**Kick-off memo: robot vacuum cleaner**

Our customer, a large appliance group, wants a round robot vacuum cleaner for homes with hard floors and short carpets. It sits in the lower middle of their range. They reopen the price every year, so cost matters a great deal, and assembly time must leave us something to give. Plan for 100,000 a year.

What it must do:
- Clean a room in rows, not at random, at 0.25 m/s or faster, started over Wi-Fi or by keys on top.
- Measure no more than 370 mm across the body and 100 mm high, to get between chair legs and under beds.
- Weigh no more than 3.2 kg.
- Run for 1.6 hours on a charge, drawing 22 W on average from a 14.4 V supply.
- Draw with a suction of 0.01 bar.
- Sweep to within 35 mm of the point of a square room corner.
- Hold 0.2 litres of dirt, and be emptied without being turned over.
- Cross door sills of 10 mm.
- Stop at stairs ahead of it, and notice furniture at a push of 5 N or less.
- Let the owner clear hair from everything that turns on the floor, without tools.
- Pass IEC 60335-2-2.

It must use the customer's present dock. This charges at 19 V through two sprung contacts, 66 mm apart, which meet the robot's underside 48 mm behind its nose. The dock sends a 38 kHz infrared beacon, which the robot must pick up from any direction.

We are a plastics moulder with a hand assembly line. Our presses take moulds with two slides at most, and the line has screwdrivers and small presses, no robots.

# The design

**Seeing without a tower**

Cleaning in rows means that the robot must know where it is. A laser turret does that best, but it has to look over everything else. With the panel at 80 mm it would eat most of the 20 mm left under the limit, and it costs too much for this range. I take wheel encoders, a gyroscope, a bumper and five infrared eyes behind its window. Only the beacon's receiver has to see all round, so it alone stands above the panel, to 87 mm.

**One disc, and what sits where**

The body is 334 mm across. The wheels stand at 113 mm either side, with the dust bin between them, the roller just ahead of the bin and the blower behind it. The battery lies ahead of the roller, and a caster carries the nose.

The bin could be a drawer in the tail. Then the blower's 70 mm volute would sit between roller and bin, and the dirt would need a duct round it, where hair catches. With the bin next to the roller, the throat is about 20 mm long at mid-height. So the bin lifts out upward through a lid. The lid lies flush in a 1.1 mm gap, so it swings on two bowed necks that reach under the panel's edge to a pin.

An axle through the body's centre would let the robot turn within its own circle. I allow 2.8 kg, with the centre of mass an estimated 43 mm up. That axle would lie only about 6 mm behind it, and the nose would lift at 9.81 × 6/43 = 1.4 m/s². The drive gives more than that. I put the axle 12 mm further back. The wheel modules' weight goes with it and takes the centre of mass back by about 2 mm, so the axle lies 16 mm behind it. The nose then holds to 3.6 m/s². Rated torque stays below that, but the peak of 0.3 N m a wheel would give 6.6, so the controller must limit it. The caster, 136 mm ahead of the axle, carries 27.5 × 16/136 = 3.2 N. The price is that the nose swings out to a radius of 180 mm in a turn on the spot.

**Keeping the wheels on the floor**

A 65 mm wheel at 90 rpm runs at 0.31 m/s. Rated torque is 0.1 N m a wheel, so the pair pushes with 2 × 0.1/0.0325 = 6.2 N, or 2.2 m/s². The bought 12 V motor turns at 5,400 rpm, so I need 60:1. Two stages would need a wheel of 93 teeth, 46 mm across even at module 0.5, and the gear case is 28.6 mm high inside. Four spur stages in a line fit, and their case becomes the suspension arm. At about 21 mN m per ampere and 80% efficiency, rated torque takes 0.1 A. The bridge allows 0.5 A, which covers the 0.3 N m peak.

Wheels fixed to the chassis would hang in the air as soon as the belly rode on a sill. The 54.5 mm arm swings down by 24°, which gives 22 mm of drop. A tension spring pulls 16 N at 30 mm from the pivot, so it presses the wheel down with 16 × 30/54.5 = 8.8 N of the 12 N that it carries. The rest, less the arm's own weight, holds the arm on its upper stop, so the body doesn't bob. Hard braking at stairs overcomes that: 0.2/0.0325 = 6.2 N at the floor, 32.5 mm below the pivot, pulls the arm down with 6.2 × 32.5/54.5 = 3.7 N, and the load that shifts to the caster takes 12.3 × 43/136/2 = 1.9 N off each wheel. How far the body rises then is to be tested. At full drop a finger on the arm trips a switch, which tells the controller that the robot has been lifted.

**Moving dirt, and getting hair out**

The roller is 150 mm long and turns at 1,100 rpm, with two bristle rows that reach 1 mm below the floor line and two rubber blades. I gear its motor down 6:1. A single gear pair would put a 72-tooth wheel on its axis, which is 20 mm up, and that wheel would hang 1.6 mm above the floor. A 4:1 gear pair and a 1.5:1 toothed belt keep the drive's case 8.2 mm up. Rated torque of 0.045 N m is 5.2 W from a 7 W motor.

A round body leaves the corner of a room empty. Two side brushes of 70 mm radius, 98 mm out and ahead, reach about 41 mm past the rim on the diagonals. At 41:1 they turn at 140 rpm. The current limit of 0.18 A gives about 0.1 N m, against 0.03 N m rated.

The blower's 60 mm impeller runs at 13,000 rpm, a tip speed of 41 m/s. The ideal pressure is 1.2 × 41² = 2,000 Pa, twice what I need. Foam gaskets, squeezed from 3 to 2.25 mm, seal the throat and the duct to the bin.

Hair goes for bearings. A skirt inside each wheel hub surrounds the bush's boss, and a felt washer lies above each side brush. The roller comes out after two finger latches free its guard.

A screw would keep the owner from taking a side brush off without a tool, so the brushes snap on. Each shaft's end is split into two prongs, 7.7 mm long to their barbs, which reach 0.25 mm under a ledge in the brush's hard core. Barbs all round would jam beside the slit, where a prong can't give way, so each is only 2 mm wide. Its edges make the prong bend 0.28 mm, for which I estimate 11 N. There the barb rises 0.67 mm per millimetre of pull. With a friction of 0.2, the pair lets go at 2 × 11 × (0.67 + 0.2)/(1 − 0.2 × 0.67) = 22 N, which fingers can pull. The felt washer is glued to the core and comes off with it. When a brush is pushed on, the shaft's upper end bears on a cap in the gearbox lid, so the gears don't take the push.

**Touching gently**

From 0.31 m/s, rated torque stops the robot in 21 mm, but the bumper travels only 4 mm. So the eyes must slow it first, and the bumper is for what they miss. Two sprung levers hold the bumper forward. Each spring gives about 7 N at 14 mm from its pivot, and the lever's tip is 52 mm out. Along the travel that comes to some 3 N for the pair.

**Making 100,000 a year**

Nearly everything is moulded. Shells are 3 mm ABS, small housings mostly 2 mm, drawn at 0.6 to 1°. Gear cases are PA6, which stands grease. Acetal gears run against PA6 ones, except in the side brushes: there both idlers are the same piece, so one mesh is PA6 on PA6. The roller's core, blades and floor scraper are extruded and cut to length, seals are die-cut, axles headed and ground, and charging plates stamped. Bumper, lid frame, roller tray, bin, bin cover, caster fork and side brush shaft need two slides each, and no piece needs more. The wheel arms and their covers are handed, which costs four extra moulds.

Motors, blower, battery, filter cartridge, belt, latch, switches and cliff sensors are bought.

The line builds wheel modules, side gearboxes and the roller unit on the bench and screws them into the chassis from above. Blower and boards follow. Leads run beside the bin's well, with slack at the wheel pivots. The top goes on with six screws from below, while the front is still open, so that the lid's ribbon can be plugged in. The bumper closes the front and is held by two screws. The battery sits behind a door with two screws, so service can change it without opening the shell.

**Against the brief**

- Size: met, 334 mm across of 370 and 87 mm high of 100.
- Mass: met on my estimate of 2.8 kg, against 3.2.
- Speed: met, 0.31 m/s against 0.25. At 12 V, rated torque still leaves 0.31 × (1 − 0.1/1.2) = 0.28.
- Rows and Wi-Fi: to be tested. Without a turret the position drifts. Gyroscope and radio aren't in the model yet; its main board is bare. The three touch keys are to be tested too.
- Power: to be tested. All drives at rated torque give 19 W at their shafts, before losses, so 22 W holds only as an average over easy floor.
- Running time: to be tested. 14.4 V × 2.6 Ah / 22 W = 1.7 hours for a new pack, if that average holds. An aged pack will fall short, so it needs cells of more than 2.6 Ah, unless the customer means a new pack, which I have to ask.
- Suction: to be tested, as is cleaning on hard floors and short carpets.
- Corners: met by reach, 28 mm of the 35 allowed from the point with nose and flank against the walls. How close it steers is to be tested.
- Dirt: the bin holds 0.32 litres, about 0.24 beside filters and finger wells. Met by volume, against 0.2, and it lifts out upward. How full it packs before the inlet clogs is to be tested.
- Sills: to be tested. The belly is 10 mm up, the guard 8 mm with a 17° ramp in front, the side brushes' cores 6 mm and the caster's fork 5.5 mm with a 34° cone, so a square 10 mm sill has to be ridden over. Met straight on, it asks a smooth wheel for a friction of tan 46° = 1.04, so the tread blocks must hook on the edge, or the wheels must grow.
- Stairs: to be tested. The front sensors look down 18 mm ahead of the caster's contact, less than the 21 mm stop, so braking must exceed rated torque. A fall can hurt someone, so the controller brakes with 0.2 N m a wheel, within the peak, besides the torque that stops the motors' own rotors: 0.31²/(2 × 4.4) = 11 mm. The other 7 mm give sensors and controller 0.02 s to react. If dusty floors don't grip enough for that, it must drive at 0.25 m/s. Nothing looks down behind, so it must back only over floor that it has just crossed.
- Bumper: to be tested. The springs take 3 N at first touch, and friction and the switches add to it.
- Hair: missed. Roller and side brushes come off by hand, but the drive wheels don't. A wheel would have to come off inward, where its cradle and the roller's drive stand, so I ask the customer: may hair there be left to service? If not, a way out past these two has to be worked out; the model doesn't have it. How firmly the side brushes hold is to be tested, and so is whether the caster's roller can be prised out by hand.
- Dock: contact places met, 2 × 33 = 66 mm apart and 168 − 120 = 48 mm behind the nose. The 19 V feeds a step-down charger for the pack's 16.8 V, planned but not drawn yet. Beacon range is to be tested all round.
- IEC 60335-2-2: to be tested. The battery line has a fuse, and the pack's door is screwed.
- Moulds: met, two slides at most. Besides screwing and pressing, the line has to glue and solder.
- Cost: not costed, nor is the assembly timed. Both must be worked out before we quote, and with them whether the line can build 100,000 a year.

The belt worries me most. It has no tensioner and relies on the PA6 plate and cover swelling in normal air, by an estimated 0.3 mm over the span. Fresh from the mould it runs slack, and that needs a test. If it skips, a tensioner must be added.

design.py (build123d, millimetres) builds the pieces and their assembly, and ends with product, the parts list, where each made piece names the folder of its shop programs. Its other words: bodies: what moves as one, the first standing still; joins: how the copies of a body hold; joints: a tree, each at 0 in the pose drawn; after: joints that move first; holds_by: the pair that keeps a setting, or hand, or load; stops: copies that meet at the end of a range; couples: gears, screws, belts and cables; followers: pushed along until they touch; rolls: how it runs on the floor; springs: their two ends; cables: drawn only; order: each copy with the way it comes from, and how far; show: about six seconds of the product at work; comes_out: pulls right out; along: threaded on before the wire is fixed; limbs: a latch, tab or flap that bends as part of its piece; yearly: how many are made in a year; spec: the ratings, loads, sizes and flows of such a product; drives: what moves each axis. Part 1 of 4:

FILE: design.py
"""Cleaner, a round robot vacuum cleaner. +y is forward, +x to its right, z = 0 the floor."""
import functools
import math

from build123d import *


# Moulding and screws
WALL, RIB = 3, 1.6  # shells
THIN = 2  # small housings
DRAFT = 1  # degrees
FINE = 0.6  # draft of ribs, bores and seats
SHUT = 3  # lean of the edges at which the mould's halves shut on each other
COVE, THIN_COVE, ROOT = WALL / 2, THIN / 2, 0.5  # radii of inside corners: in shells, in small housings, at the roots of ribs
BIG = dict(pilot=2.3, deep=10, clear=3.2, boss=6.4, head=5.5)  # 2.9 thread-forming screw
SMALL = dict(pilot=1.75, deep=11.5, clear=2.5, boss=4.8, head=4.2)  # 2.2 thread-forming screw
TINY = dict(pilot=1.55, deep=7.4, boss=4.4)  # 2 mm thread-forming screw
SIDES = (1, -1)  # right, left

# Skin
BODY_R = 163.3  # at the deck
BUMPER_R = 167
FRONT_R = 156  # the body behind the bumper
TOP_Z = 80
DECK_Z = 78
LEDGE_Z = 73  # the step under the bumper's top
FRONT_OPEN = (42, 66)  # the top shell is open ahead of this y and under this z, behind the bumper
SEAM_Z = 20  # top shell on chassis
BELLY_Z, BELLY_R = 10, 148  # the flat underside
TAIL_Y, TAIL_RISE = -100, 6.5  # behind this the underside rises, in degrees, so that the tail clears the floor on a sill
RIM_FILLET = 2
PANEL_NOSE = 114.3
PANEL_ARCS = [(600, 4.2), (97, 75), (260, 10.8)]  # radius and angle, from the nose to the straight side
PANEL_R = 162.6  # its rear edge
BEVEL_OUT, STEP_OUT, BUMPER_OUT, LEDGE_OUT = 9.5, 12.5, 17.3, 21.5  # outlines parallel to the panel's edge
SHOULDER = (163, -6.3)  # the body's corner behind the bumper's end
BUMPER_END = (166, 0.2)
END_SLANT = 29
LID_Y = -3.5
LID_ARCS = [(390, 7.1), (51, 75), (273, 7.9)]  # a quarter of the seam's middle line
LID_GAP = 1.1
RECEIVER_Y, RECEIVER_D, RECEIVER_TOP = 152.5, 22, 87
KEY_Y, KEY_PITCH, DISPLAY_Y, ICON_Y = 25, 42, 49.5, 64

# Bumper
BUMPER_WALL, BUMPER_ROOF, BUMPER_FOOT, BUMPER_TRAVEL = 3.4, 2.4, 14.7, 4
WINDOW_X, WINDOW_Z, WINDOW_T = 120, (37, 51), 1.4
EYE_ANGLES = (-36, -18, 0, 18, 36)  # infrared eyes, from the nose
STRIP_Z, STRIP_T, STRIP_X = (21, 26), 1.2, 150  # rubber strip
GUIDE = (88, 122)  # post in the slot of a guide arm
GUIDE_Z, GUIDE_W, GUIDE_D = 14.55, 14, 6
HOLD_X, HOLD_Y, HOLD_Z = (157.4, 160.7), (4, 13), 17.7  # tabs of the chassis that hold ledges on the bumper's ends down
EYE_HOOD_R, EYE_HOOD_SIZE, EYE_PEG = (156.5, 165.4), (13, 5.3), (5.8, 160)
SENSOR_Z, SENSOR_SCREW, SHELF_T = 40, (25, 155), 5.2  # sensor strip
LEVER_PIVOT, LEVER_Z, LEVER_T, LEVER_TIP_R = (126, 48), (22, 29), 3.6, 3
LEVER_SPRING_Y, LEVER_SEAT_X, LEVER_SWITCH = 62, 108, (116.1, 73.5)

# Lid
HINGE_Y, HINGE_Z, LID_OPEN, LID_PUSH = 89, 74.5, 80, 0.5  # the push that frees the latch, in degrees
HINGE_PIN_D, HINGE_PIN_L, SADDLE_X = 3, 90, 42.5
NECK_X, NECK_R, NECK_END, KNUCKLE_X, KNUCKLE_R = (17.5, 38), (12, 15.3), 244, 22.6, 3.2  # two swan necks
TAIL_L, STOP_Z = 12, (61, 67)  # each neck's tail and the bar that stops it
LID_FLOOR_Z, LID_WALL, LID_INSET = 70.5, 2.2, 2.8
RECESS_Z, RECESS_OUT = 68, 2.2
LATCH_Y, LATCH_SIZE = -82, (14, 8)
DISPLAY_Z, DISPLAY_T, DISPLAY_EDGE, DISPLAY_BOSS_Z = 73.8, 1, 52, 66.7
DISPLAY_SCREWS = [(s * 49, y) for s in SIDES for y in (16, 47)]
KEY_PAD, KEY_PAD_T = (16, 6), 4.5  # rings of conductive foam, squeezed under the face
LID_PLUG_X, LID_LEAD_X = -42, -45
COIL_WIRE, COIL_D, COIL_TURNS, COIL_PITCH, COIL_LEG, COIL_X = 1.2, 5, 23, 1.3, 14, -8.5  # lid spring
PANEL_SCREWS = [(s * x, y) for s in SIDES for x, y in ((51, 89), (114, 50), (114, -62), (56, -136))] + [(0, 99)]
PANEL_BOSS_Z = 70
PANEL_GATE, PANEL_GATE_D = (0, -115), 3.6  # the stub of the panel's sprue hangs in a hole of the deck

# Chassis
FLOOR_Z = BELLY_Z + WALL
PAD_Z = 16  # ceiling of the shallow pockets underneath
TOWERS = [(s * x, y) for s in SIDES for x, y in ((64, 124), (152, -18), (102, -110))]
TOWER_Z = 60
BATTERY_Y, BATTERY_SIZE, PACK_CORNER = 84, (70, 38, 38), 9.3  # four 18650 cells
DOOR_SIZE, DOOR_T, DOOR_SCREW = (130, 47), 2, (44.5, 86)
PLUG_POCKET = (-62, -30, 62, 79.5)  # beside the bay, with room for a finger on each side of the pack's plug
PACK_SOCKET, PACK_SOCKET_SIZE, PACK_SOCKET_Z = (-49, 70.5), (6, 9.6), 27  # in that pocket's roof
PLATE_AT, PLATE_SIZE, PLATE_T, PLATE_TAB = (33, 120), (13, 18), 0.4, 6  # charging plates
CLIFFS = [(s * x, y, s * turn) for x, y, turn in ((142.3, 38, -75), (35, 142, -14)) for s in SIDES]  # x, y, turn; they look at the floor just outside the side brushes' sweep
CLIFF_SIZE = (18, 8)
ROCKER_AT, ROCKER_CUT = (64, -92), (19.2, 13)  # cut-out of a 21 x 15 rocker switch
JACK_ANGLE, JACK_R, SWITCH_BOARD_Z = 27, 158.5, 25.5  # from the tail toward the right
SWITCH_BOARD_SIZE, SWITCH_BOARD_SCREW = (46, 28), (19, 13)
BOARD_T, ENCODER_T = 1.6, 1.2
BOARD_Y, BOARD_SIZE, BOARD_Z = 86, (100, 80), 55.5  # main board
BOARD_SCREWS = [(s * x, y) for s in SIDES for x, y in ((30, 54.5), (45, 116))]
SOCKETS = {  # on the main board: x, y, and the way that the mouth faces
    **{f"{hand} {name}": (s * BOARD_SIZE[0] / 2, y, 90 - 90 * s) for hand, s in (("right", 1), ("left", -1))
       for name, y in (("wheel", 58), ("bump", 86), ("brush", 94), ("cliff", 103))},
    "switch": (BOARD_SIZE[0] / 2, 74.5, 0), "fan": (-BOARD_SIZE[0] / 2, 74.5, 180),
    **{name: (x, BOARD_Y + BOARD_SIZE[1] / 2, 90) for name, x in (("left nose", -35), ("lid", -24.5), ("plates", -14), ("bumper", 0), ("right nose", 35))},
    **{name: (x, BOARD_Y - BOARD_SIZE[1] / 2, -90) for name, x in (("battery", -16), ("roller", 18))}}
LEAD_FORK, LEAD_Z = (93.5, -83), 59.5  # forks that hold the rear leads beside the bin's well
STRIP_SOCKETS = {"main": (6, 143), "receiver": (-12, 143)}
SWITCH_SOCKETS = {"main": (-6, 8), "rocker": (8, 8)}

# Wheel modules
WHEEL_X, WHEEL_D, WHEEL_W, RIM_D = 113, 65, 16, 54
AXLE_Y, AXLE_Z, AXLE_D = -12, WHEEL_D / 2, 4  # 16 behind the centre of mass, so that the caster carries 3 N
WHEEL_STAGES = [(0.5, 12, 30), (0.5, 12, 36), (0.6, 12, 40), (0.8, 12, 29)]  # module, pinion, wheel: 60 to 1
SHIFT, BACKLASH = 0.3, 0.16  # of the module
STATIONS = [sum(m * (a + b) / 2 for m, a, b in WHEEL_STAGES[:k]) for k in range(5)]  # the gears' places along the arm
ARM = STATIONS[-1]
PIVOT_Y = AXLE_Y - ARM
ARM_DROP = 24  # degrees
CASE_X, CASE_SPLIT, CASE_W, CASE_R = 122, 8, 16.4, (15.2, 16.3)  # gear case
GEAR_LEVELS = [(2.7, 5.7), (6.2, 9.2), (9.8, 13.5)]  # from the case's inner side
CASE_SCREWS = [(17, 11.4), (17, -11.4), (ARM + 18, 0)]
PIN_D = 2  # gear pins
JOURNAL_D, TRUNNION_D = 28, 8  # the arm's inner and outer pivot
COVER_X, COVER_Y, COVER_WALL = (103.3, 139.2), (AXLE_Y - 71, AXLE_Y + 35.2), 2.6  # inside of cradle and hood
COVER_CORNER = (5.2, 8)  # their rear outer corner is cut back to follow the shell
HOOD_Z = AXLE_Z + CASE_R[1]  # its ceiling is the arm's upper stop
COVER_FEET = [(110, AXLE_Y + 42.5), (116, AXLE_Y - 78.5), (96, AXLE_Y - 28)]
COVER_EARS = [(146, AXLE_Y + 6), (96.5, AXLE_Y - 12)]
LUG_R, LUG_T, SPRING_LONG, SPRING_D = 30, 3.5, 86, 6.6  # suspension spring, over its hooks
SPRING_Y, SPRING_NECK = PIVOT_Y - 0.3, 4  # its hooks lie in the lug's eye and in the post's notch
LIFT_SWITCH, FINGER_T = (138.6, PIVOT_Y + 19.6), 5.8
MOTOR_370 = dict(d=24.4, long=30.8, boss=6.4, boss_h=1.5, shaft=2, out=6, tail=8, screws=17, thread=3, tabs=4)
ENCODER_GAP, ENCODER_HOLE = 2, 7

# Caster
CASTER_Y, CASTER_TRAIL, CASTER_D, CASTER_W = 130, 6, 18, 12
CASTER_PIN, JAW_L, JAW_T, JAW_BARB, JAW_SLIT = (2.5, 3, 17), 6, 1.2, 0.65, 1.1  # the pin's ends, middle and length, and the jaws that hold it
WELL_D, WELL_Z, SOCKET_Z, STEM_D = 38, 27, 38, 4
FORK_D, FORK_Z, FORK_ROOF = 35, (5.5, 23), 19.6
FORK_FLAT, FORK_RAMP = 9.5, 34  # radius of its underside, and the cone that rides up a sill, in degrees

# Side brushes
BRUSH_AT, BRUSH_R, BRUSH_ARMS, BRUSH_DROOP, BRUSH_Z = (98.5, 98), 70, 2, 16, 12  # the tufts reach past flank and nose
BRUSH_MODULE, BRUSH_TEETH = 0.5, (12, 42, 40)  # pinions, idlers, output: 41 to 1
BRUSH_STATIONS = [BRUSH_MODULE * ((BRUSH_TEETH[0] + BRUSH_TEETH[2]) * (k > 0) + sum(BRUSH_TEETH[:2]) * max(k - 1, 0)) / 2 for k in range(4)]
BRUSH_CASE_Z, BRUSH_CASE_R, BRUSH_CASE_H = PAD_Z + WALL, 13.8, 13.8
BRUSH_LEVELS = [(2.6, 5.8), (6.3, 9.3), (9.8, 12.8)]  # above the case's underside
BRUSH_EARS = [(26, 17.2), (26, -17.2), (-17.2, 0)]
BRUSH_JOURNAL, BRUSH_HEX, BRUSH_SEAT_Z = 7, 5, 9.4
BRUSH_LEDGE, BRUSH_NECK, BRUSH_BARB, BRUSH_BARB_W, BRUSH_SLIT = 1.6, 4, 4.6, 2, 1.4  # the ledge in the brush's core, and the shaft's split end that snaps under it
MOTOR_310 = dict(d=24.4, long=18.4, boss=6, boss_h=1.2, shaft=2, out=6.5, tail=0, screws=17, thread=2, tabs=2.5)

# Roller
ROLLER_Y, ROLLER_Z, ROLLER_L, CORE_D = 24, 20, 150, 22
BRISTLE_R, BLADE_R = ROLLER_Z + 1, ROLLER_Z + 0.5  # both are bent by a hard floor
CHAMBER_R, CHAMBER_X, TRAY_WALL = 22, 77, 2.5
DRIVE_X = CHAMBER_X + 2.5  # the motor plate's inner face
TRAY_FEET = [(-62, 53), (10, 53), (-76, -5.5), (76, -5.5)]
ROLLER_OPENING = (-91, 98.5, -2.4, 48.7)
THROAT_X, THROAT_Z = 36, (27, 41)
ROLLER_MOTOR = (35.5, 17)  # ahead of the roller and above it
ROLLER_MODULE, ROLLER_TEETH, PULLEY_TEETH = 0.5, (12, 48), (16, 24)  # 6 to 1
BELT_PITCH, BELT_TEETH, BELT_W, BELT_LEVEL = 2, 55, 6, 10.4  # GT2, 110 long
BELT_TIGHT = 0.05  # added between the pulleys as moulded; the PA6 plate and cover swell in the air, which takes up the bearings' play and tensions the belt
DRIVE_SCREWS = [(-14.5, 7.5), (17, -3.5), (47, 30)]  # the first two go into the tray
PLATE_W, DRIVE_W, DRIVE_JOURNAL = 2.4, 15.2, 9  # motor plate, inside of the side cover, bearing
CORE_BORE, PEG = 11, 6  # square drive
MOTOR_385 = dict(d=27.7, long=37.8, boss=10, boss_h=2, shaft=2.3, out=12, tail=0, screws=16, thread=2.5, tabs=3)
GUARD, GUARD_Z, GUARD_WINDOW = (-96, 96, -10.5, 59.5), BELLY_Z - THIN, (76, 4.8, 43.2)
LIP_Y, LIP_Z, LIP_RAMP = 50, 11, 17  # its front edge is let into the chassis, so that a sill meets only a ramp
CATCH_X, CATCH_W, CATCH_Y, CATCH_BARB, TOE_W, TOE_L = 87, 12, -10.3, 0.8, 10, 2.3  # its two latches behind and two toes in front
SCRAPER_Y, SCRAPER_L, SCRAPER_HEAD = 0, 144, (4.4, 2)

# Bin and air
BIN_X, BIN_Y, BIN_Z, BIN_CORNER, BIN_DRAFT, BIN_WALL = 68, (-71, -11), (14, 63), 8, 3, 2.2
BIN_FLANGE, BIN_WELL_X = 2.2, 77.5
BIN_HINGE, BIN_KNUCKLE, BIN_CATCH, BIN_OPEN = (-73.6, 63), 15, (73.5, 49), 203
BIN_KEY = (74, 13, 34)  # a rib at the latch's end: reach, place and foot; the wrong way round it lands on a bar in the well
FILTER_X, FILTER_H, HEPA_T, COARSE_T, MESH_T = 36, 46, 13, 2.4, 0.2
FLAP_Z, FLAP_H, FLAP_T, FLAP_OPEN = THROAT_Z[1] + 3, 19, 1.15, 70
GASKET_T, GASKET_GAP, GASKET_W, FLANGE_W = 3, 2.25, 3, 4  # foam, free and squeezed, its width and its seat's
DUCT_X, DUCT_Z, DUCT_FEET = 27, (21, 32), [(35.5, -88), (-35.5, -122)]
FAN_Y, FAN_INLET, FAN_SEAL_D, FAN_H, IMPELLER_D = -117, 30, 42, 18, 60
FAN_Z = DUCT_Z[1] + THIN + GASKET_GAP
FAN_EARS, FAN_OUTLET = [(44, -108), (-37.5, -139)], (-44, -102, -80)
EXHAUST, EXHAUST_EARS = (-86, -42, -112, -77.5), [(-67, -117), (-91, -95)]
WASHER, FAN_SPACER = (3.2, 9, 0.8), (3.1, 4, 4)  # ISO 7093 M3, and the sleeve in a fan grommet: bore, outside, length
VENTS, VENT_PITCH = 7, 6

ADD, CUT, KEEP = Mode.ADD, Mode.SUBTRACT, Mode.INTERSECT
ALONG_Y = Plane(origin=(0, 0, 0), x_dir=(1, 0, 0), z_dir=(0, -1, 0))  # sketch in x and z; its levels are -y
ALONG_X = Plane(origin=(0, 0, 0), x_dir=(0, 1, 0), z_dir=(1, 0, 0))  # sketch in y and z; its levels are x


def tan(degrees):
    return math.tan(math.radians(degrees))


def polar(r, degrees, at=(0, 0)):
    return at[0] + r * math.cos(math.radians(degrees)), at[1] + r * math.sin(math.radians(degrees))


def both(x, y):
    return [(s * x, y) for s in SIDES]


# ---------------------------------------------------------------- sketches


def discs(d, places=((0, 0),), bore=0):
    with BuildSketch() as sketch:
        with Locations(*places):
            Circle(d / 2)
            if bore:
                Circle(bore / 2, mode=CUT)
    return sketch.sketch


def rects(w, h, places, r=0):
    """Rectangles about (x, y) or (x, y, turn)."""
    with BuildSketch() as sketch:
        with Locations(*[Location((*p[:2], 0), (0, 0, sum(p[2:]))) for p in places]):
            RectangleRounded(w, h, r) if r else Rectangle(w, h)
    return sketch.sketch


def span(x0, x1, y0, y1, r=0, grow=0):
    return rects(abs(x1 - x0) + 2 * grow, abs(y1 - y0) + 2 * grow, [((x0 + x1) / 2, (y0 + y1) / 2)], r and max(r + grow, 0.5))


def outline(*points):
    turn = sum(a[0] * b[1] - a[1] * b[0] for a, b in zip(points, points[1:] + points[:1]))
    with BuildSketch() as sketch:
        Polygon(*(points if turn > 0 else points[::-1]), align=None)
    return sketch.sketch


def hull(circles, grow=0):
    """The band round circles (x, y, r) that are listed anticlockwise."""
    pairs = list(zip(circles, circles[1:] + circles[:1]))
    normals = [math.degrees(math.atan2(b[1] - a[1], b[0] - a[0]) - math.acos((a[2] - b[2]) / math.dist(a[:2], b[:2]))) for a, b in pairs]
    with BuildSketch() as sketch:
        with BuildLine():
            for (a, b), here, after in zip(pairs, normals, normals[1:] + normals[:1]):
                Line(polar(a[2] + grow, here, a), polar(b[2] + grow, here, b))
                ThreePointArc(*[polar(b[2] + grow, here + (after - here) % 360 * k / 2, b) for k in range(3)])
        make_face()
    return sketch.sketch


def arc_points(nose, arcs, grow):
    """Start, middle and end of each of a row of tangent arcs that leaves (0, nose) toward +x."""
    at, angle, rows = (0, nose), 90, []
    for r, turn in arcs:
        centre = polar(-r, angle, at)
        rows.append([polar(r + grow, angle - turn * k / 2, centre) for k in range(3)])
        angle -= turn
        at = polar(r, angle, centre)
    return rows


def across(rows):
    """The right-hand arcs with their mirror images; the two halves of the first are one arc."""
    flip = lambda p: (-p[0], p[1])
    return [[flip(rows[0][2]), rows[0][0], rows[0][2]], *rows[1:], *[[flip(p) for p in row] for row in rows[1:]]]


def panel_outline(grow, tail=-180):
    rows = arc_points(PANEL_NOSE, PANEL_ARCS, grow)
    x, y = rows[-1][2]
    with BuildSketch() as sketch:
        with BuildLine():
            for row in across(rows):
                ThreePointArc(*row)
            Polyline((x, y), (x, tail), (-x, tail), (-x, y))
        make_face()
    return sketch.sketch


LID_HALF = -arc_points(0, LID_ARCS, 0)[-1][2][1]


def lid_outline(grow):
    rows = arc_points(LID_HALF, LID_ARCS, grow)
    ends = across(rows[:2])
    corner, tip = rows[2][0], rows[2][2]
    with BuildSketch() as sketch:
        with BuildLine():
            for s in SIDES:
                for row in ends:
                    ThreePointArc(*[(x, LID_Y + s * y) for x, y in row])
                ThreePointArc((s * corner[0], LID_Y + corner[1]), (s * tip[0], LID_Y), (s * corner[0], LID_Y - corner[1]))
        make_face()
    return sketch.sketch


def behind(corner, shift=0):
    """All that lies behind the two slanted end lines through (+-x, y)."""
    line = [(x, corner[1] + shift - (x - corner[0]) * tan(END_SLANT)) for x in (120, 190)]
    return outline(*line, (190, -190), (-190, -190), *[(-x, y) for x, y in line[::-1]])


def gear(module, teeth, shift, turn=0):
    """Involute teeth of 20 degrees; each flank is one arc. A pinion has a tooth on the x axis, a wheel a gap opposite."""
    pitch = module * teeth / 2
    base, tip, root = pitch * math.cos(math.radians(20)), pitch + module * (1 + shift), pitch - module * (1.25 - shift)
    inv = lambda r: math.sqrt((r / base) ** 2 - 1) - math.acos(base / r)
    half = lambda r: math.degrees((math.pi / 2 + 2 * shift * tan(20) - BACKLASH / 2) / teeth + inv(pitch) - inv(max(r, base)))
    start = max(root, base)
    radii, step = (start, (start + tip) / 2, tip), 360 / teeth
    mid = turn + (180 + step / 2) * (shift < 0)
    gap = [polar(start, mid + half(start)), polar(start, mid + step - half(start))]
    if start > root:
        gap[1:1] = [polar(root, mid + half(start) + step * 0.06), polar(root, mid + step * 0.94 - half(start))]
    with BuildLine(mode=Mode.PRIVATE) as tooth:
        for s in SIDES:
            ThreePointArc(*[polar(r, mid + s * half(r)) for r in radii])
        Line(polar(tip, mid - half(tip)), polar(tip, mid + half(tip)))
        Polyline(*gap)
    edges = tooth.edges()
    with BuildSketch() as sketch:
        add(Face(Wire([edge.rotate(Axis.Z, step * k) for k in range(teeth) for edge in edges])))
    return sketch.sketch


# ---------------------------------------------------------------- features


def drafted(sketch, z0, z1, draft=DRAFT, on=Plane.XY):
    """The sketch at level z0, drawn to z1 with its sides leaning in by the draft."""
    solids, way = [], math.copysign(1, z1 - z0)
    for face in sketch.faces():
        solid = Solid.extrude(face.moved(Location((0, 0, z0))), (0, 0, z1 - z0))
        if draft:
            walls = [f for f in solid.faces() if abs(f.normal_at().Z) < 0.1]
            solid = solid.draft(walls, Plane(origin=(0, 0, z0), z_dir=(0, 0, way)), draft)
        solids.append(solid.moved(on.location))
    return solids


def pad(sketch, z0, z1, draft=DRAFT, on=Plane.XY, mode=ADD):
    add(drafted(sketch, z0, z1, draft, on), mode=mode)


def pocket(sketch, z0, z1, draft=DRAFT, on=Plane.XY):
    pad(sketch, z0, z1, draft, on, CUT)


def spun(profile, places=((0, 0),), on=Plane.XY):
    """A profile of (r, z) turned about the z axis, at each place."""
    solid = Solid.revolve(Face(Wire.make_polygon([(r, 0, z) for r, z in profile])), 360, Axis.Z)
    return [solid.moved(on.location * Location(p)) for p in places]


def turned(profile, places=((0, 0),), on=Plane.XY, mode=ADD):
    add(spun(profile, places, on), mode=mode)


def pilots(places, mouth, floor, screw, on=Plane.XY):
    """Cored holes for thread-forming screws, with a lead-in; they have their size half-way down."""
    way, deep = math.copysign(1, floor - mouth), min(abs(floor - mouth), screw["deep"])
    r, lean, end = screw["pilot"] / 2, deep / 2 * tan(FINE), mouth + deep * way
    turned([(0, mouth), (r + 0.35, mouth), (r + lean, mouth + 0.4 * way), (r - lean, end), (0, end)], places, on, CUT)


def bosses(places, foot, top, screw, floor=None, on=Plane.XY):
    pad(discs(screw["boss"], places), top, foot, -FINE, on)
    pilots(places, top, foot if floor is None else floor, screw, on)


def rim(part, level):
    """The outer edges of the faces that lie at a level."""
    faces = [f for f in part.faces().filter_by(Plane.XY) if abs(f.center().Z - level) < 1e-4]
    return [e for f in faces for e in f.outer_wire().edges()]


def holes_at(part, level):
    """The inner edges of the faces that lie at a level."""
    faces = [f for f in part.faces().filter_by(Plane.XY) if abs(f.center().Z - level) < 1e-4]
    return [e for f in faces for hole in f.inner_wires() for e in hole.edges()]


def edges_at(part, level):
    """All edges that lie at a level."""
    return part.edges().filter_by(lambda e: all(abs(e.position_at(k / 2).Z - level) < 1e-4 for k in range(3)))


def upright(part, places):
    """The long upright edge that lies nearest to each place."""
    edges = part.edges().filter_by(lambda e: abs(e.tangent_at(0.5).Z) > 0.9 and e.length > 10)
    return [min(edges, key=lambda e: math.dist(tuple(e.position_at(0.5))[:2], place)) for place in places]


def coved(sketch, z0, z1, r, draft=DRAFT):
    """As drafted, with the edges at z1 rounded."""
    return [solid.fillet(r, rim(solid, z1)) if r else solid for solid in drafted(sketch, z0, z1, draft)]


# ---------------------------------------------------------------- top shell, panel and lid


def tub_r(r, z):
    """Radius at height z of a wall that is r at the deck."""
    return r + (DECK_Z - z) * tan(FINE)


def bin_outline(grow=0):
    return span(-BIN_X, BIN_X, *BIN_Y, BIN_CORNER, grow)


def bin_face(end, z):
    """y of the bin's rear (0) or front (1) wall at height z."""
    return BIN_Y[end] + (1 - 2 * end) * (BIN_Z[1] - z) * tan(BIN_DRAFT)


def tub(inset):
    """The top shell's body, inset by a wall or not: a deep rear half, a lower front half and the step between them."""
    foot = SEAM_Z - (inset > 0)
    with BuildPart() as rear:
        pad(discs(2 * (tub_r(BODY_R, foot) - inset)), foot, DECK_Z - inset, FINE)
        if not inset:
            fillet(rim(rear, DECK_Z), RIM_FILLET)
        with BuildSketch() as plan:
            add(behind(SHOULDER, -inset / math.cos(math.radians(END_SLANT))))
            add(panel_outline(STEP_OUT - inset))
        pad(plan.sketch, DECK_Z, foot, -FINE, mode=KEEP)
        if inset:
            fillet(upright(rear, both(*SHOULDER)), RIM_FILLET)
            fillet(rim(rear, DECK_Z - inset), COVE)
    with BuildPart() as front:
        add(coved(discs(2 * (tub_r(FRONT_R, foot) - inset)), foot, LEDGE_Z - inset, inset / 2, FINE))
        add(coved(panel_outline(LEDGE_OUT - inset + (LEDGE_Z - foot) * tan(FINE)), foot, LEDGE_Z - inset, inset / 2, FINE), mode=KEEP)
        add(rear.part)
        if not inset:  # the roots of the shoulders, and the foot of the step
            fillet(upright(front, both(FRONT_R, SHOULDER[1] / 2)), COVE)
            step = panel_outline(STEP_OUT).wire().moved(Location((0, 0, LEDGE_Z)))
            fillet(edges_at(front, LEDGE_Z).filter_by(lambda e: step.distance_to(e.position_at(0.5)) < 0.1), COVE)
    return front.part


BIN_MID = sum(BIN_Y) / 2
WELL_OUT = 3  # from the bin's wall to its well
JACK_PLACE = Rotation(0, 0, JACK_ANGLE)  # turns the tail to the jack
JACK_Z = SWITCH_BOARD_Z + 1.6 + 6.5


def bin_well(grow):
    return drafted(span(-BIN_WELL_X + WELL_OUT, BIN_WELL_X - WELL_OUT, *BIN_Y, BIN_CORNER, WELL_OUT + grow + (RECESS_Z - BIN_Z[1]) * tan(BIN_DRAFT)), RECESS_Z, FLOOR_Z + 0.4, BIN_DRAFT)


def pin_slots():
    """Room for the hinge pin, and for the spring on it."""
    with BuildSketch() as plan:
        add(span(COIL_X - 1.7, NECK_X[0], HINGE_Y - 3.7, HINGE_Y + 3.7))
        add(span(COIL_X - 1.7, COIL_X + 1.7, HINGE_Y, HINGE_Y + COIL_LEG + 1.5))
    return [*drafted(rects(HINGE_PIN_L + 0.6, HINGE_PIN_D + 0.2, [(0, HINGE_Y)]), HINGE_Z - HINGE_PIN_D / 2 - 0.1, DECK_Z + 1, -FINE),
            *drafted(plan.sketch, HINGE_Z - 3.7, DECK_Z + 1, -SHUT)]


NECK_ROOM_Y = HINGE_Y - NECK_R[1] - 1


def neck_rooms():
    return [room for s in SIDES for room in drafted(span(s * (NECK_X[0] - 0.5), s * (NECK_X[1] + 0.5), NECK_ROOM_Y, HINGE_Y + TAIL_L + 1), STOP_Z[0], DECK_Z + 1, -FINE)]


def lead_room():
    """For the lid's lead."""
    return drafted(span(LID_LEAD_X - 3, LID_LEAD_X + 3, NECK_ROOM_Y, HINGE_Y - 5), RECESS_Z - WALL, DECK_Z + 1, -SHUT)


def cheek_side():
    """The cheeks beside the swan necks, seen along the hinge."""
    half = [(7.2 + (z - STOP_Z[0]) * tan(SHUT), z) for z in (STOP_Z[0], DECK_Z - WALL + 0.5)]
    return drafted(outline(*[(HINGE_Y + y, z) for y, z in half], *[(HINGE_Y - y, z) for y, z in half[::-1]]), -50, 50, 0, ALONG_X)


def front_opening():
    y, z = FRONT_OPEN
    return drafted(outline((y - (z - SEAM_Z + 1) * tan(SHUT), SEAM_Z - 1), (190, SEAM_Z - 1), (190, z), (y, z)), -190, 190, 0, ALONG_X)


def jack_notch():
    return [notch.moved(JACK_PLACE) for notch in drafted(span(-5.35, 5.35, -200, -159), JACK_Z + 5.3, SEAM_Z - 1, -SHUT)]


@functools.cache
def make_top_shell():
    under, floor = DECK_Z - WALL, RECESS_Z - WALL
    with BuildPart() as bevel:  # the plateau round the panel; it runs out at the rear rim
        pad(panel_outline(BEVEL_OUT), DECK_Z, TOP_Z - 0.1, math.degrees(math.atan((BEVEL_OUT - 1) / (TOP_Z - 0.1 - DECK_Z))))
        pad(discs(2 * (BODY_R - RIM_FILLET - 0.1)), DECK_Z, TOP_Z, 25, mode=KEEP)
        pocket(panel_outline(0.35, -200), DECK_Z, TOP_Z, 0)
    with BuildPart() as shell:
        add(tub(0))
        add(tub(WALL), mode=CUT)
        add(bevel.part)
        add(front_opening(), mode=CUT)
        add(jack_notch(), mode=CUT)
        pad(rects(2, 6, both(153.9, 12)), LEDGE_Z, DECK_Z - BUMPER_ROOF - 0.5, FINE)  # rests under the bumper's ends
        for s in SIDES:  # rests under its nose, each with a lead-in
            pad(outline((130.6, LEDGE_Z), (134.2, LEDGE_Z), (133, LEDGE_Z + 0.9), (130.7, LEDGE_Z + 0.9)), s * 36, s * 44, 0, ALONG_X)
        # recess of the lid, with the bin's well
        add(coved(lid_outline(RECESS_OUT + WALL), under + 0.5, floor, RIM_FILLET))
        add(bin_well(WALL))
        add(coved(lid_outline(RECESS_OUT), DECK_Z, RECESS_Z, COVE), mode=CUT)
        add(bin_well(0), mode=CUT)
        for level, r in ((under, COVE), (floor, COVE), (RECESS_Z, WALL)):  # where the recess meets the deck, and the well the recess
            fillet(holes_at(shell, level), r)
        pad(discs(10.4, DISPLAY_SCREWS), floor, DISPLAY_BOSS_Z - 0.9 - THIN, 10)  # dimples for the lid's bosses
        pocket(discs(6.8, DISPLAY_SCREWS), RECESS_Z, DISPLAY_BOSS_Z - 0.9, 10)
        with BuildPart():  # ribs that guide the bin, and the bar that stops its key
            pad(rects(2.2, 34, [(2.5 - BIN_KEY[0], BIN_MID)]), FLOOR_Z + 0.4, BIN_Z[1] - 5, FINE)
            pad(rects(2.2, 90, both(55, BIN_MID)), FLOOR_Z + 0.4, BIN_Z[1] - 5, FINE)
            pad(rects(180, 2.2, [(0, BIN_MID + s * 17) for s in SIDES]), FLOOR_Z + 0.4, BIN_Z[1] - 5, FINE)
            add(bin_well(WALL / 2), mode=KEEP)
            pocket(bin_outline(0.35), BIN_Z[1], FLOOR_Z, BIN_DRAFT)
        pocket(span(-THROAT_X - 6, THROAT_X + 6, -20, 0), FLOOR_Z, THROAT_Z[1] + 6)  # over the throat
        pocket(span(-DUCT_X - 6, DUCT_X + 6, -80, -60), FLOOR_Z, DUCT_Z[1] + 6)  # over the fan duct
        pocket(rects(LATCH_SIZE[0] + 0.2, LATCH_SIZE[1] + 0.2, [(0, LATCH_Y)]), floor - 0.5, RECESS_Z, 0)
        pocket(discs(PANEL_GATE_D + 3, [PANEL_GATE]), DECK_Z, under)  # for the panel's stub
        # saddles of the hinge pin; two cheeks at each neck carry the bar that stops the open lid
        pad(rects(11, 7.6, both(SADDLE_X + 1.1, HINGE_Y)), under + 0.5, HINGE_Z - 4)
        with BuildPart():
            pad(rects(3.2, 20, both(NECK_X[0] - 1.6, HINGE_Y) + both(NECK_X[1] + 1.6, HINGE_Y)), under + 0.5, STOP_Z[0], FINE)
            add(cheek_side(), mode=KEEP)
        add(pin_slots(), mode=CUT)
        add(neck_rooms() + lead_room(), mode=CUT)
        bar = outline(*[(HINGE_Y + (HINGE_Z - z) * tan(90 - LID_OPEN), z) for z in STOP_Z], (HINGE_Y - 0.8, STOP_Z[1]), (HINGE_Y - 1, STOP_Z[0]))
        for s in SIDES:
            pad(bar, s * (NECK_X[0] - 1.5), s * (NECK_X[1] + 1.5), 0, ALONG_X)
        with BuildPart():  # ribs under the deck and down the rear wall
            for turn in (38, 57, 78, 102, 123, 142):
                fin = Plane(origin=(0, 0, 0), x_dir=(*polar(1, -turn), 0), z_dir=(0, 0, 1))
                pad(span(80, BODY_R - 1, -RIB / 2, RIB / 2), under + 0.5, under - 8, FINE, fin)
                pad(span(BODY_R - WALL - 5, BODY_R - 1, -RIB / 2 + 0.09, RIB / 2 - 0.09), under - 8, 45, FINE, fin)
            pocket(lid_outline(RECESS_OUT + WALL / 2), floor, DECK_Z, 0)
        # cups for the panel's bosses, and bosses for the chassis's screws
        pad(discs(9.6, PANEL_SCREWS), under + 0.5, PANEL_BOSS_Z - THIN)
        pocket(discs(5.8, PANEL_SCREWS), DECK_Z, PANEL_BOSS_Z)
        pocket(discs(SMALL["clear"], PANEL_SCREWS), PANEL_BOSS_Z - THIN, PANEL_BOSS_Z, 0)
        bosses(TOWERS[::3], LEDGE_Z - 1, TOWER_Z, BIG, LEDGE_Z - WALL)
        bosses([p for p in TOWERS if p[1] < 0], under + 0.5, TOWER_Z, dict(BIG, deep=15), under)
    return shell.part


@functools.cache
def make_top_panel():
    with BuildPart() as panel:
        with BuildSketch() as plan:
            add(panel_outline(0))
            Circle(PANEL_R, mode=KEEP)
            fillet(plan.vertices().filter_by(lambda v: v.Y < -60 and abs(v.X) > 100), 2)
        pad(plan.sketch, DECK_Z, TOP_Z)
        chamfer(rim(panel, TOP_Z), 0.5)
        pocket(lid_outline(LID_GAP / 2), DECK_Z, TOP_Z, 0)
        chamfer(panel.faces().sort_by(Axis.Z)[-1].inner_wires()[0].edges(), 0.7)  # the lid's edge swings past it
        bosses(PANEL_SCREWS, DECK_Z, PANEL_BOSS_Z, SMALL, DECK_Z + 0.2)
        pad(discs(PANEL_GATE_D, [PANEL_GATE]), DECK_Z, PANEL_BOSS_Z, 1.5)  # the stub that takes the gate
        pad(rects(4, 2.6, both(SADDLE_X, HINGE_Y)), DECK_Z, HINGE_Z + HINGE_PIN_D / 2 + 0.1, 0)  # keep the pin down
        pad(rects(2.4, 4, [(COIL_X, HINGE_Y + COIL_LEG - 2)]), DECK_Z, HINGE_Z + (COIL_D + COIL_WIRE) / 2, 0)  # seats the spring's leg
    return panel.part


@functools.cache
def make_lid_face():
    with BuildPart() as face:
        pad(lid_outline(-LID_GAP / 2), DECK_Z, TOP_Z)
        fillet(rim(face, TOP_Z), 0.7)
        pad(discs(2.4, LID_PEGS), DECK_Z, DECK_Z - 2.5, 0)  # locate it on the frame
    return face.part


LID_PEGS = both(70, -30)
STRIKER_Z, BARB_Y = 62.6, (LATCH_Y - 0.6, LATCH_Y + 1.5)
HINGE_BORE = HINGE_PIN_D + 0.15


def across_neck(side, s, inner):
    """A sketch about the hinge, drawn across a swan neck, whose sides lean toward each other downward."""
    lean = [(z, (HINGE_Z - z) * tan(SHUT)) for z in (HINGE_Z - NECK_R[1] - 1, TOP_Z)]
    with BuildPart(mode=Mode.PRIVATE) as neck:
        pad(side, 0, s * HINGE_PIN_L / 2, 0, ALONG_X.shift_origin((0, HINGE_Y, HINGE_Z)))
        pad(outline(*[(s * (inner + x), z) for z, x in lean], *[(s * (NECK_X[1] - x), z) for z, x in lean[::-1]]), 0, -BODY_R, 0, ALONG_Y, KEEP)
    return neck.part


def lead_notch():
    return drafted(rects(7, 12, [(LID_LEAD_X, LID_Y + LID_HALF - 7)]), LID_FLOOR_Z + LID_WALL + 1.2, DECK_Z, -SHUT)


def barb_window():
    """Over the striker's barb."""
    with BuildPart(mode=Mode.PRIVATE) as window:
        pad(span(0, 1.5, *BARB_Y), STRIKER_Z + 1.8, DECK_Z, -SHUT)
        split(bisect_by=Plane.YZ.offset(0.2), keep=Keep.TOP)
    return window.part


def sector(radii, start, end):
    with BuildSketch() as sketch:
        with BuildLine():
            for r in radii:
                CenterArc((0, 0), r, start, end - start)
            for angle in (start, end):
                Line(*[polar(r, angle) for r in radii])
        make_face()
    return sketch.sketch


def neck_side():
    """A swan neck about the hinge: bow, arm, eye and tail."""
    down = 180 + LID_OPEN
    heel = polar(KNUCKLE_R, down - 90)
    with BuildSketch() as side:
        add(sector(NECK_R, 180, down))
        add(outline((0, 0), polar(NECK_R[0] + 1, down), polar(NECK_R[0] + 1, down, heel), heel))
        Circle(KNUCKLE_R + 0.02)
        add(outline((0, 0), (TAIL_L, 0), (TAIL_L - 0.5, KNUCKLE_R), (0, KNUCKLE_R)))
    return side.sketch


@functools.cache
def make_lid_frame():
    floor = LID_FLOOR_Z + LID_WALL
    with BuildPart() as frame:
        pad(lid_outline(-LID_INSET), DECK_Z, LID_FLOOR_Z)
        add(coved(lid_outline(-LID_INSET - LID_WALL), DECK_Z, floor, LID_WALL / 2), mode=CUT)
        with BuildPart():  # ribs under the face
            pad(rects(1.5, 100, [(x, -45) for x in (-44, -15, 15, 44)]), floor, DECK_Z, FINE)
            pad(rects(200, 1.5, [(0, 5), (0, -45)]), floor, DECK_Z, FINE)
            pad(rects(1.5, 26, both(NECK_X[1] - 2.5, DISPLAY_EDGE + 15)), floor, DECK_Z, FINE)
            pad(lid_outline(-LID_INSET - LID_WALL / 2), floor, DECK_Z, 0, mode=KEEP)
        pad(discs(5.4, LID_PEGS), floor, DECK_Z)
        pocket(discs(2.6, LID_PEGS), DECK_Z, floor, FINE)
        pad(discs(SMALL["boss"], DISPLAY_SCREWS), LID_FLOOR_Z, DISPLAY_BOSS_Z, 3)
        bosses(DISPLAY_SCREWS, floor, DISPLAY_Z, SMALL, DISPLAY_BOSS_Z + 1)
        for s in SIDES:  # swan necks; the bow is wider than the arm, and the spring's leg bears on its end
            add(across_neck(sector(NECK_R, 180, NECK_END), s, NECK_X[0]))
            add(across_neck(neck_side(), s, KNUCKLE_X))
        pocket(discs(HINGE_BORE, [(HINGE_Y, HINGE_Z)]), -HINGE_PIN_L / 2, HINGE_PIN_L / 2, 0, ALONG_X)
        add(lead_notch(), mode=CUT)
        # striker of the push latch, with a window over its barb
        pad(rects(2.4, 4, [(-0.9, LATCH_Y)]), LID_FLOOR_Z, STRIKER_Z, FINE)
        pad(outline((0, STRIKER_Z), (0.5, STRIKER_Z), (1.5, STRIKER_Z + 1.2), (1.5, STRIKER_Z + 1.8), (0, STRIKER_Z + 1.8)), -BARB_Y[0], -BARB_Y[1], 0, ALONG_Y)
        add(barb_window(), mode=CUT)
    return frame.part


SEGMENTS = [(x + dx, DISPLAY_Y + dy, turn) for x in (-25.5, -10.5, 4.5, 19.5) for dx, dy, turn in
            ((3, 8.6, 0), (6.8, 4.3, 90), (6.8, -4.3, 90), (3, -8.6, 0), (-0.8, -4.3, 90), (-0.8, 4.3, 90), (3, 0, 0))]
ICONS = [(x, ICON_Y) for x in (-16.5, 0, 16.5)]
KEYS = [(x, KEY_Y) for x in (-KEY_PITCH, 0, KEY_PITCH)]


@functools.cache
def make_light_mask():
    foot = DISPLAY_Z + DISPLAY_T
    with BuildPart() as mask:
        pad(span(-30, 30, DISPLAY_Y - 12, ICON_Y + 4.5, 2), foot, DECK_Z - 0.2, 0)
        pocket(rects(4.6, 2.2, SEGMENTS, 0.5), foot, DECK_Z, 0)
        pocket(discs(5.4, ICONS), foot, DECK_Z, 0)
        pad(discs(1.8, MASK_PEGS), foot, DISPLAY_Z - 0.6, 0)
    return mask.part


MASK_PEGS = both(27, ICON_Y + 1.5)
COIL_SWEEP = NECK_END - 180 + math.degrees(math.asin((COIL_D + COIL_WIRE) / 2 / NECK_R[0]))  # beyond its whole turns
COIL_LONG = (COIL_TURNS + COIL_SWEEP / 360) * COIL_PITCH
COIL_LEGS = [((0, COIL_D / 2, 0), (1, 0, 0)), ((*polar(COIL_D / 2, 90 + COIL_SWEEP), COIL_LONG), (*polar(1, 180 + COIL_SWEEP), 0))]  # root and way
GUIDE_FOOT = GUIDE_Z - 2.75


@functools.cache
def make_lid_spring():
    """Axis along z; the coils are drawn as a ring"""
    with BuildPart() as spring:
        pad(discs(COIL_D + COIL_WIRE, bore=COIL_D - COIL_WIRE), -COIL_WIRE / 2, COIL_LONG + COIL_WIRE / 2, 0)
        for root, heading in COIL_LEGS:
            pad(discs(COIL_WIRE - 0.02), 0, COIL_LEG, 0, Plane(root, z_dir=heading))
    return spring.part


# ---------------------------------------------------------------- bumper


def bumper_level(z):
    """The bumper is drawn off its tool forward, so its level faces fall toward the nose."""
    return Plane(origin=(0, 0, z), x_dir=(1, 0, 0), z_dir=(0, tan(FINE), 1))


MOUND_Z, SHELF_Z = DECK_Z - 0.6, SENSOR_Z + BOARD_T
RECEIVER_HOLE = 21


def window_plan(grow=0):
    return span(-WINDOW_X, WINDOW_X, *WINDOW_Z, 3, grow)


@functools.cache
def make_bumper():
    inside = BUMPER_R - BUMPER_WALL
    with BuildPart() as room:
        pad(discs(2 * inside), 0, TOP_Z, 0)
        split(bisect_by=bumper_level(DECK_Z - BUMPER_ROOF), keep=Keep.BOTTOM)
        pocket(rects(12, 2 * (HOLD_Z - 0.1), both(HOLD_X[0] + 6, 0)), -45, 0, FINE, ALONG_Y)  # leaves a ledge at the foot of each end
    with BuildPart() as recess:
        pad(window_plan(), -100, -BUMPER_R - 1, -FINE, ALONG_Y)
        pad(rects(10, 1, [(0, WINDOW_Z[0])]), -100, -BUMPER_R - 1, -FINE, ALONG_Y)  # room for the scar of the window's gate
        pocket(discs(2 * (BUMPER_R - WINDOW_T)), 0, TOP_Z, 0)
    with BuildPart() as mound:
        turned([(0, MOUND_Z - 2), (17, MOUND_Z - 2), (17, MOUND_Z - 1.3), (14, MOUND_Z - 0.8), (12, MOUND_Z), (0, MOUND_Z)], [(0, RECEIVER_Y)])
        pad(discs(2 * (BUMPER_R - 1.4)), MOUND_Z - 2, MOUND_Z, 30, mode=KEEP)
    with BuildPart() as bumper:
        pad(discs(2 * BUMPER_R), 0, TOP_Z, 0)
        split(bisect_by=bumper_level(DECK_Z), keep=Keep.BOTTOM)
        fillet(bumper.faces().sort_by(Axis.Z)[-1].edges(), RIM_FILLET + 0.4)
        split(bisect_by=bumper_level(BUMPER_FOOT), keep=Keep.TOP)
        chamfer(bumper.faces().sort_by(Axis.Z)[0].edges(), 1.2)
        add(room.part, mode=CUT)
        pocket(bumper_gap(), 0, TOP_Z, 0)
        add(mound.part)
        pocket(discs(RECEIVER_HOLE, [(0, RECEIVER_Y)]), LEDGE_Z, TOP_Z, -FINE)
        add(recess.part, mode=CUT)  # for the window
        pocket(rects(14, 8, [(inside * math.sin(math.radians(a)), sum(WINDOW_Z) / 2) for a in EYE_ANGLES], 1), -110, -BUMPER_R, -FINE, ALONG_Y)
        # two slotted guide arms, and two shelves for the sensor strip
        with BuildPart():
            pad(rects(12, 2 * SHELF_T, both(SENSOR_SCREW[0], SHELF_Z)), -BUMPER_R, -SENSOR_SCREW[1] + 4.5, FINE, ALONG_Y)
            split(bisect_by=Plane.XY.offset(SHELF_Z), keep=Keep.TOP)
            pad(rects(GUIDE_W, 2.7, both(GUIDE[0], GUIDE_Z)), -150, -GUIDE[1] + 7, FINE, ALONG_Y)
            pad(discs(2 * inside + 1), 0, TOP_Z, 0, mode=KEEP)
        pocket(guide_slots(), 10, 20, 0)
        pilots(both(*SENSOR_SCREW), SHELF_Z, SHELF_Z + SHELF_T, SMALL)
    return bumper.part


def guide_slots():
    with BuildSketch() as slots:
        for x, y in both(GUIDE[0], GUIDE[1] + 0.17):
            add(hull([(x, y, GUIDE_D / 2), (x, y + BUMPER_TRAVEL, GUIDE_D / 2)], 0.2))
    return slots.sketch


def bumper_gap():
    """What the bumper leaves free, seen from above; the corners of its ends are rounded."""
    with BuildSketch() as gap:
        add(panel_outline(BUMPER_OUT))
        add(behind(BUMPER_END))
        fillet([v for v in gap.vertices() if 150 < abs(v.X) < 160 and v.Y > 0], 2.5)
    return gap.sketch


@functools.cache
def make_bumper_window():
    with BuildPart() as window:
        pad(discs(2 * BUMPER_R, bore=2 * (BUMPER_R - WINDOW_T + 0.05)), 0, TOP_Z, 0)
        pad(window_plan(-0.2), -100, -BUMPER_R - 1, -FINE, ALONG_Y, KEEP)
    return window.part


@functools.cache
def make_bumper_strip():
    with BuildPart() as strip:
        turned([(BUMPER_R, STRIP_Z[0]), (BUMPER_R + STRIP_T, STRIP_Z[0]), (BUMPER_R + STRIP_T, STRIP_Z[1] - 1), (BUMPER_R + 0.6, STRIP_Z[1]), (BUMPER_R, STRIP_Z[1])])
        pad(outline((0, 0), (2 * STRIP_X, STRIP_X), (0, 300), (-2 * STRIP_X, STRIP_X)), 0, TOP_Z, 0, mode=KEEP)
    return strip.part


EYES = [Rotation(0, 0, -angle) for angle in EYE_ANGLES]
EYE_PEG_D = 1.2


@functools.cache
def make_eye_hood():
    wide, high = EYE_HOOD_SIZE
    with BuildPart() as hood:
        pad(span(-wide / 2, wide / 2, *EYE_HOOD_R), 0, high, SHUT)
        pocket(rects(4.3, 12, both(2.65, sum(EYE_HOOD_R) / 2)), 0, high - 1.1)
        pad(discs(EYE_PEG_D, both(*EYE_PEG)), 0, -1.4, 0)
    return hood.part


@functools.cache
def make_receiver_cap():
    """z = 0 is its seat on the bumper."""
    r, high, spigot = RECEIVER_D / 2, RECEIVER_TOP - MOUND_Z, RECEIVER_HOLE / 2 - 0.05
    with BuildPart() as cap:
        turned([(0, high), (r - 0.5, high), (r - 0.35, high - 3), (r, high - 3.3), (r + 0.1, 2.9), (r + 0.5, 2.6), (r + 0.6, 0),
                (spigot, 0), (spigot - 0.1, -1.8), (r - 1.75, -1.8), (r - 1.9, high - 2), (0, high - 2)])
        fillet(rim(cap, high), 0.7)
    return cap.part


@functools.cache
def make_guide_bush():
    """z = 0 lies against the chassis."""
    neck = GUIDE_FOOT + 1.4 - PAD_Z
    with BuildPart() as bush:
        turned([(BIG["clear"] / 2, 0), (GUIDE_D / 2 - 0.3, 0), (GUIDE_D / 2, -0.3), (GUIDE_D / 2, neck), (6, neck), (6, neck - 1.4), (BIG["clear"] / 2 + 0.05, neck - 1.4)])
    return bush.part

LEVER_LONG = math.sqrt((BUMPER_R - BUMPER_WALL - LEVER_TIP_R - 0.02) ** 2 - LEVER_PIVOT[0] ** 2) - LEVER_PIVOT[1]
LEVER_POST = 5.4


@functools.cache
def make_bumper_lever():
    """It turns about z and points to +y; z = 0 is its middle, so that it serves turned over on the other side."""
    half = (LEVER_Z[1] - LEVER_Z[0]) / 2
    with BuildPart() as lever:
        with BuildSketch() as plan:
            Circle(4.8)
            add(span(-LEVER_T / 2, LEVER_T / 2, 0, LEVER_LONG))
            add(discs(2 * LEVER_TIP_R, [(0, LEVER_LONG)]))
        for s in SIDES:
            pad(plan.sketch, 0, s * half, FINE)
            pocket(discs(LEVER_POST + 0.25), 0, s * half, -FINE)
            pocket(discs(2.4, [(0, LEVER_LONG)]), s * 1, s * half, 0)
        turned([(0, 0), (1.6, 0), (1.6, -LEVER_T / 2 - 1.5), (1.1, -LEVER_T / 2 - 2.5), (0, -LEVER_T / 2 - 2.5)], [(LEVER_SPRING_Y - LEVER_PIVOT[1], 0)], ALONG_X)  # seats the spring
    return lever.part


def make_coil(outer, wire, long):
    """The room that a coil spring takes as fitted; its turns aren't drawn"""
    with BuildPart() as coil:
        pad(discs(outer, bore=outer - 2 * wire), 0, long, 0)
    return coil.part


LEVER_SPRING = dict(outer=5, wire=0.5, long=LEVER_PIVOT[0] - LEVER_T / 2 - LEVER_SEAT_X)
WHEEL_SPRING = dict(outer=SPRING_D, wire=0.8, long=SPRING_LONG)


def make_lever_spring():
    return make_coil(**LEVER_SPRING)


def make_wheel_spring():
    """The room that its turns take, and a ring for each hook"""
    wire = WHEEL_SPRING["wire"]
    with BuildPart() as spring:
        pad(discs(SPRING_D, bore=SPRING_D - 2 * wire), SPRING_NECK, SPRING_LONG - SPRING_NECK, 0)
        with Locations((0, 0, SPRING_D / 2), (0, 0, SPRING_LONG - SPRING_D / 2)):
            Torus((SPRING_D - wire) / 2, wire / 2, rotation=(90, 0, 0))
    return spring.part


# ---------------------------------------------------------------- chassis (all of it

RAMP = 0.54  # slope of the underside outside the flat


def bowl(inset, top):
    """All that lies above the chassis's underside, inset by a wall or not."""
    foot, edge = BELLY_Z + inset, BELLY_R - inset / 4
    with BuildPart() as room:
        turned([(0, foot), (edge, foot), (180, foot + (180 - edge) * RAMP), (180, top), (0, top)])
        split(bisect_by=Plane(origin=(0, TAIL_Y, foot), z_dir=(0, tan(TAIL_RISE), 1)), keep=Keep.TOP)
    return room.part


def dish(inset, top=SEAM_Z):
    side = inset * 1.25 - (top - SEAM_Z) * tan(FINE)
    with BuildSketch() as plan:
        Circle(tub_r(BODY_R, SEAM_Z) - side)
        add(behind(SHOULDER, 0.6 - side), mode=KEEP)
        Circle(tub_r(FRONT_R, SEAM_Z) - side)
    with BuildPart() as pan:
        pad(plan.sketch, top, BELLY_Z - 1, FINE)
        add(bowl(inset, top + 10), mode=KEEP)
    return pan.part


DOOR_Z = BELLY_Z + DOOR_T
DOOR_CUP_Z = DOOR_Z + 2.6
BAY_Z = DOOR_Z + BATTERY_SIZE[2] + 0.3
SWITCH_BOARD_PLACE = JACK_PLACE * Location((0, -JACK_R + SWITCH_BOARD_SIZE[1] / 2, SWITCH_BOARD_Z))
SWITCH_BOARD_HOLES = both(SWITCH_BOARD_SCREW[0], SWITCH_BOARD_SCREW[1] - SWITCH_BOARD_SIZE[1] / 2)
SWITCH_BOARD_SCREWS = [tuple((SWITCH_BOARD_PLACE * Location(p)).position)[:2] for p in SWITCH_BOARD_HOLES]
BRUSH_SCREWS = [(s * (BRUSH_AT[0] - x), BRUSH_AT[1] + y) for s in SIDES for x, y in BRUSH_EARS]
BRUSH_EAR_Z = BRUSH_CASE_Z + BRUSH_CASE_H - THIN
DUCT_MID = sum(DUCT_Z) / 2
SWITCH_PITCH, SWITCH_T, SWITCH_PEG = 6.5, 5.8, 1.9  # holes and thickness of the 13 x 6 microswitch, and the peg for one hole
BUMP_SWITCH_SCREWS, LIFT_SWITCH_SCREWS = both(LEVER_SWITCH[0], LEVER_SWITCH[1] + SWITCH_PITCH / 2), both(LIFT_SWITCH[0] + SWITCH_PITCH / 2, LIFT_SWITCH[1])
LEVER_MID, LEVER_PILOT = sum(LEVER_Z) / 2, 9.2
PLATE_SLOTS = [(x, y + s * (PLATE_SIZE[1] / 2 - 0.4)) for x, y in both(*PLATE_AT) for s in SIDES]


def handed(places):
    return [(s * x, y) for s in SIDES for x, y in places]


FAN_SEAT = FAN_Z - 1.5 - WASHER[2]
TALL_BOSSES = [(handed(COVER_FEET), AXLE_Z - COVER_WALL), (FAN_EARS, FAN_SEAT), (EXHAUST_EARS, FAN_Z)]


def brush_hollows(wall):
    """The conical pockets over the side brushes, or their humps, with a cove at the ceiling and at the hump's foot."""
    r, top, foot = 14.5 + wall * 0.6, PAD_Z + wall, FLOOR_Z if wall else BELLY_Z - 1
    edge = r + (top - foot) * tan(30)
    with BuildPart(mode=Mode.PRIVATE) as cone:
        turned([(0, top), (r, top), (edge, foot), (edge + 3, foot), (edge + 3, foot - 1), (0, foot - 1)])
        fillet(edges_at(cone, foot if wall else top).filter_by(GeomType.CIRCLE).sort_by(SortBy.RADIUS)[0], COVE + 1)
    return [cone.solid().moved(Location(p)) for p in both(*BRUSH_AT)]


def hollows(wall):
    """The pockets of the underside (wall = 0), or the humps that cover them inside."""
    low, w = BELLY_Z - 1 + wall * 0.8, 2 * wall
    rounded = [
        (rects(BATTERY_SIZE[0] + 0.8 + w, BATTERY_SIZE[1] + 0.8 + w, [(0, BATTERY_Y)], 1.2 + wall), BAY_Z, THIN_COVE),  # the pack's flat ends leave no room for more
        (span(*PLUG_POCKET, 2, wall), PACK_SOCKET_Z, COVE),
        (discs(WELL_D + w * 0.7, [(0, CASTER_Y)]), WELL_Z, COVE),
        (rects(ROCKER_CUT[0] + 8 + w, ROCKER_CUT[1] + 8 + w, [ROCKER_AT], 2 + wall), PAD_Z, COVE),
    ]
    shapes = [
        (rects(DOOR_SIZE[0] + 0.6 + w, DOOR_SIZE[1] + 0.6 + w, [(0, BATTERY_Y)], 4.3 + wall), DOOR_Z, DRAFT),
        (discs(10 + w, both(*DOOR_SCREW)), DOOR_CUP_Z, DRAFT),
        (rects(6, 2, [(0, BATTERY_Y + DOOR_SIZE[1] / 2)]), DOOR_Z, DRAFT),  # room for the scar of the door's gate
        (rects(GUIDE_W + 3 + w, 50 + w, both(GUIDE[0], GUIDE[1] + 12), 2 + wall), PAD_Z, DRAFT),
        (rects(CLIFF_SIZE[0] + 5 + w * 0.6, CLIFF_SIZE[1] + 2.4 + w * 0.6, CLIFFS, 2 + wall * 0.6), PAD_Z, DRAFT),
        (discs(7 + w * 0.8, TOWERS), TOWER_Z - WALL, FINE),
        (discs(5 + w * 0.7, BOARD_SCREWS), BOARD_Z - 13, FINE),
    ]
    coves = [solid.fillet(r + wall, rim(solid, top + wall)) for sketch, top, r in rounded for solid in drafted(sketch, top + wall, low, -DRAFT)]
    return coves + brush_hollows(wall) + [solid for sketch, top, draft in shapes for solid in drafted(sketch, top + wall, low, -draft)]


def wheel_opening():
    with BuildSketch() as plan:
        for s in SIDES:
            add(span(s * (COVER_X[0] + 0.5), s * (COVER_X[1] - 0.2), AXLE_Y - WHEEL_D / 2 - 6.5, AXLE_Y + WHEEL_D / 2, 1.5))
            add(span(s * (CASE_X - 1.2), s * (COVER_X[1] - 0.2), PIVOT_Y - 2, AXLE_Y - 20, 1.5))
    return plan.sketch


def ledge_room():
    """The bumper's ledges swing into it when the bumper yaws."""
    return drafted(rects(10, 26, both(HOLD_X[0] + 2.8, HOLD_Y[0] + 7.5)), HOLD_Z, BELLY_Z, -DRAFT)


def lip_seat():
    """For the guard's front edge."""
    return span(GUARD[0] - 0.3, GUARD[1] + 0.3, LIP_Y - 0.3, GUARD[3] + 1, 1)


def exhaust_plan(grow=0):
    return span(*EXHAUST, 4, grow)
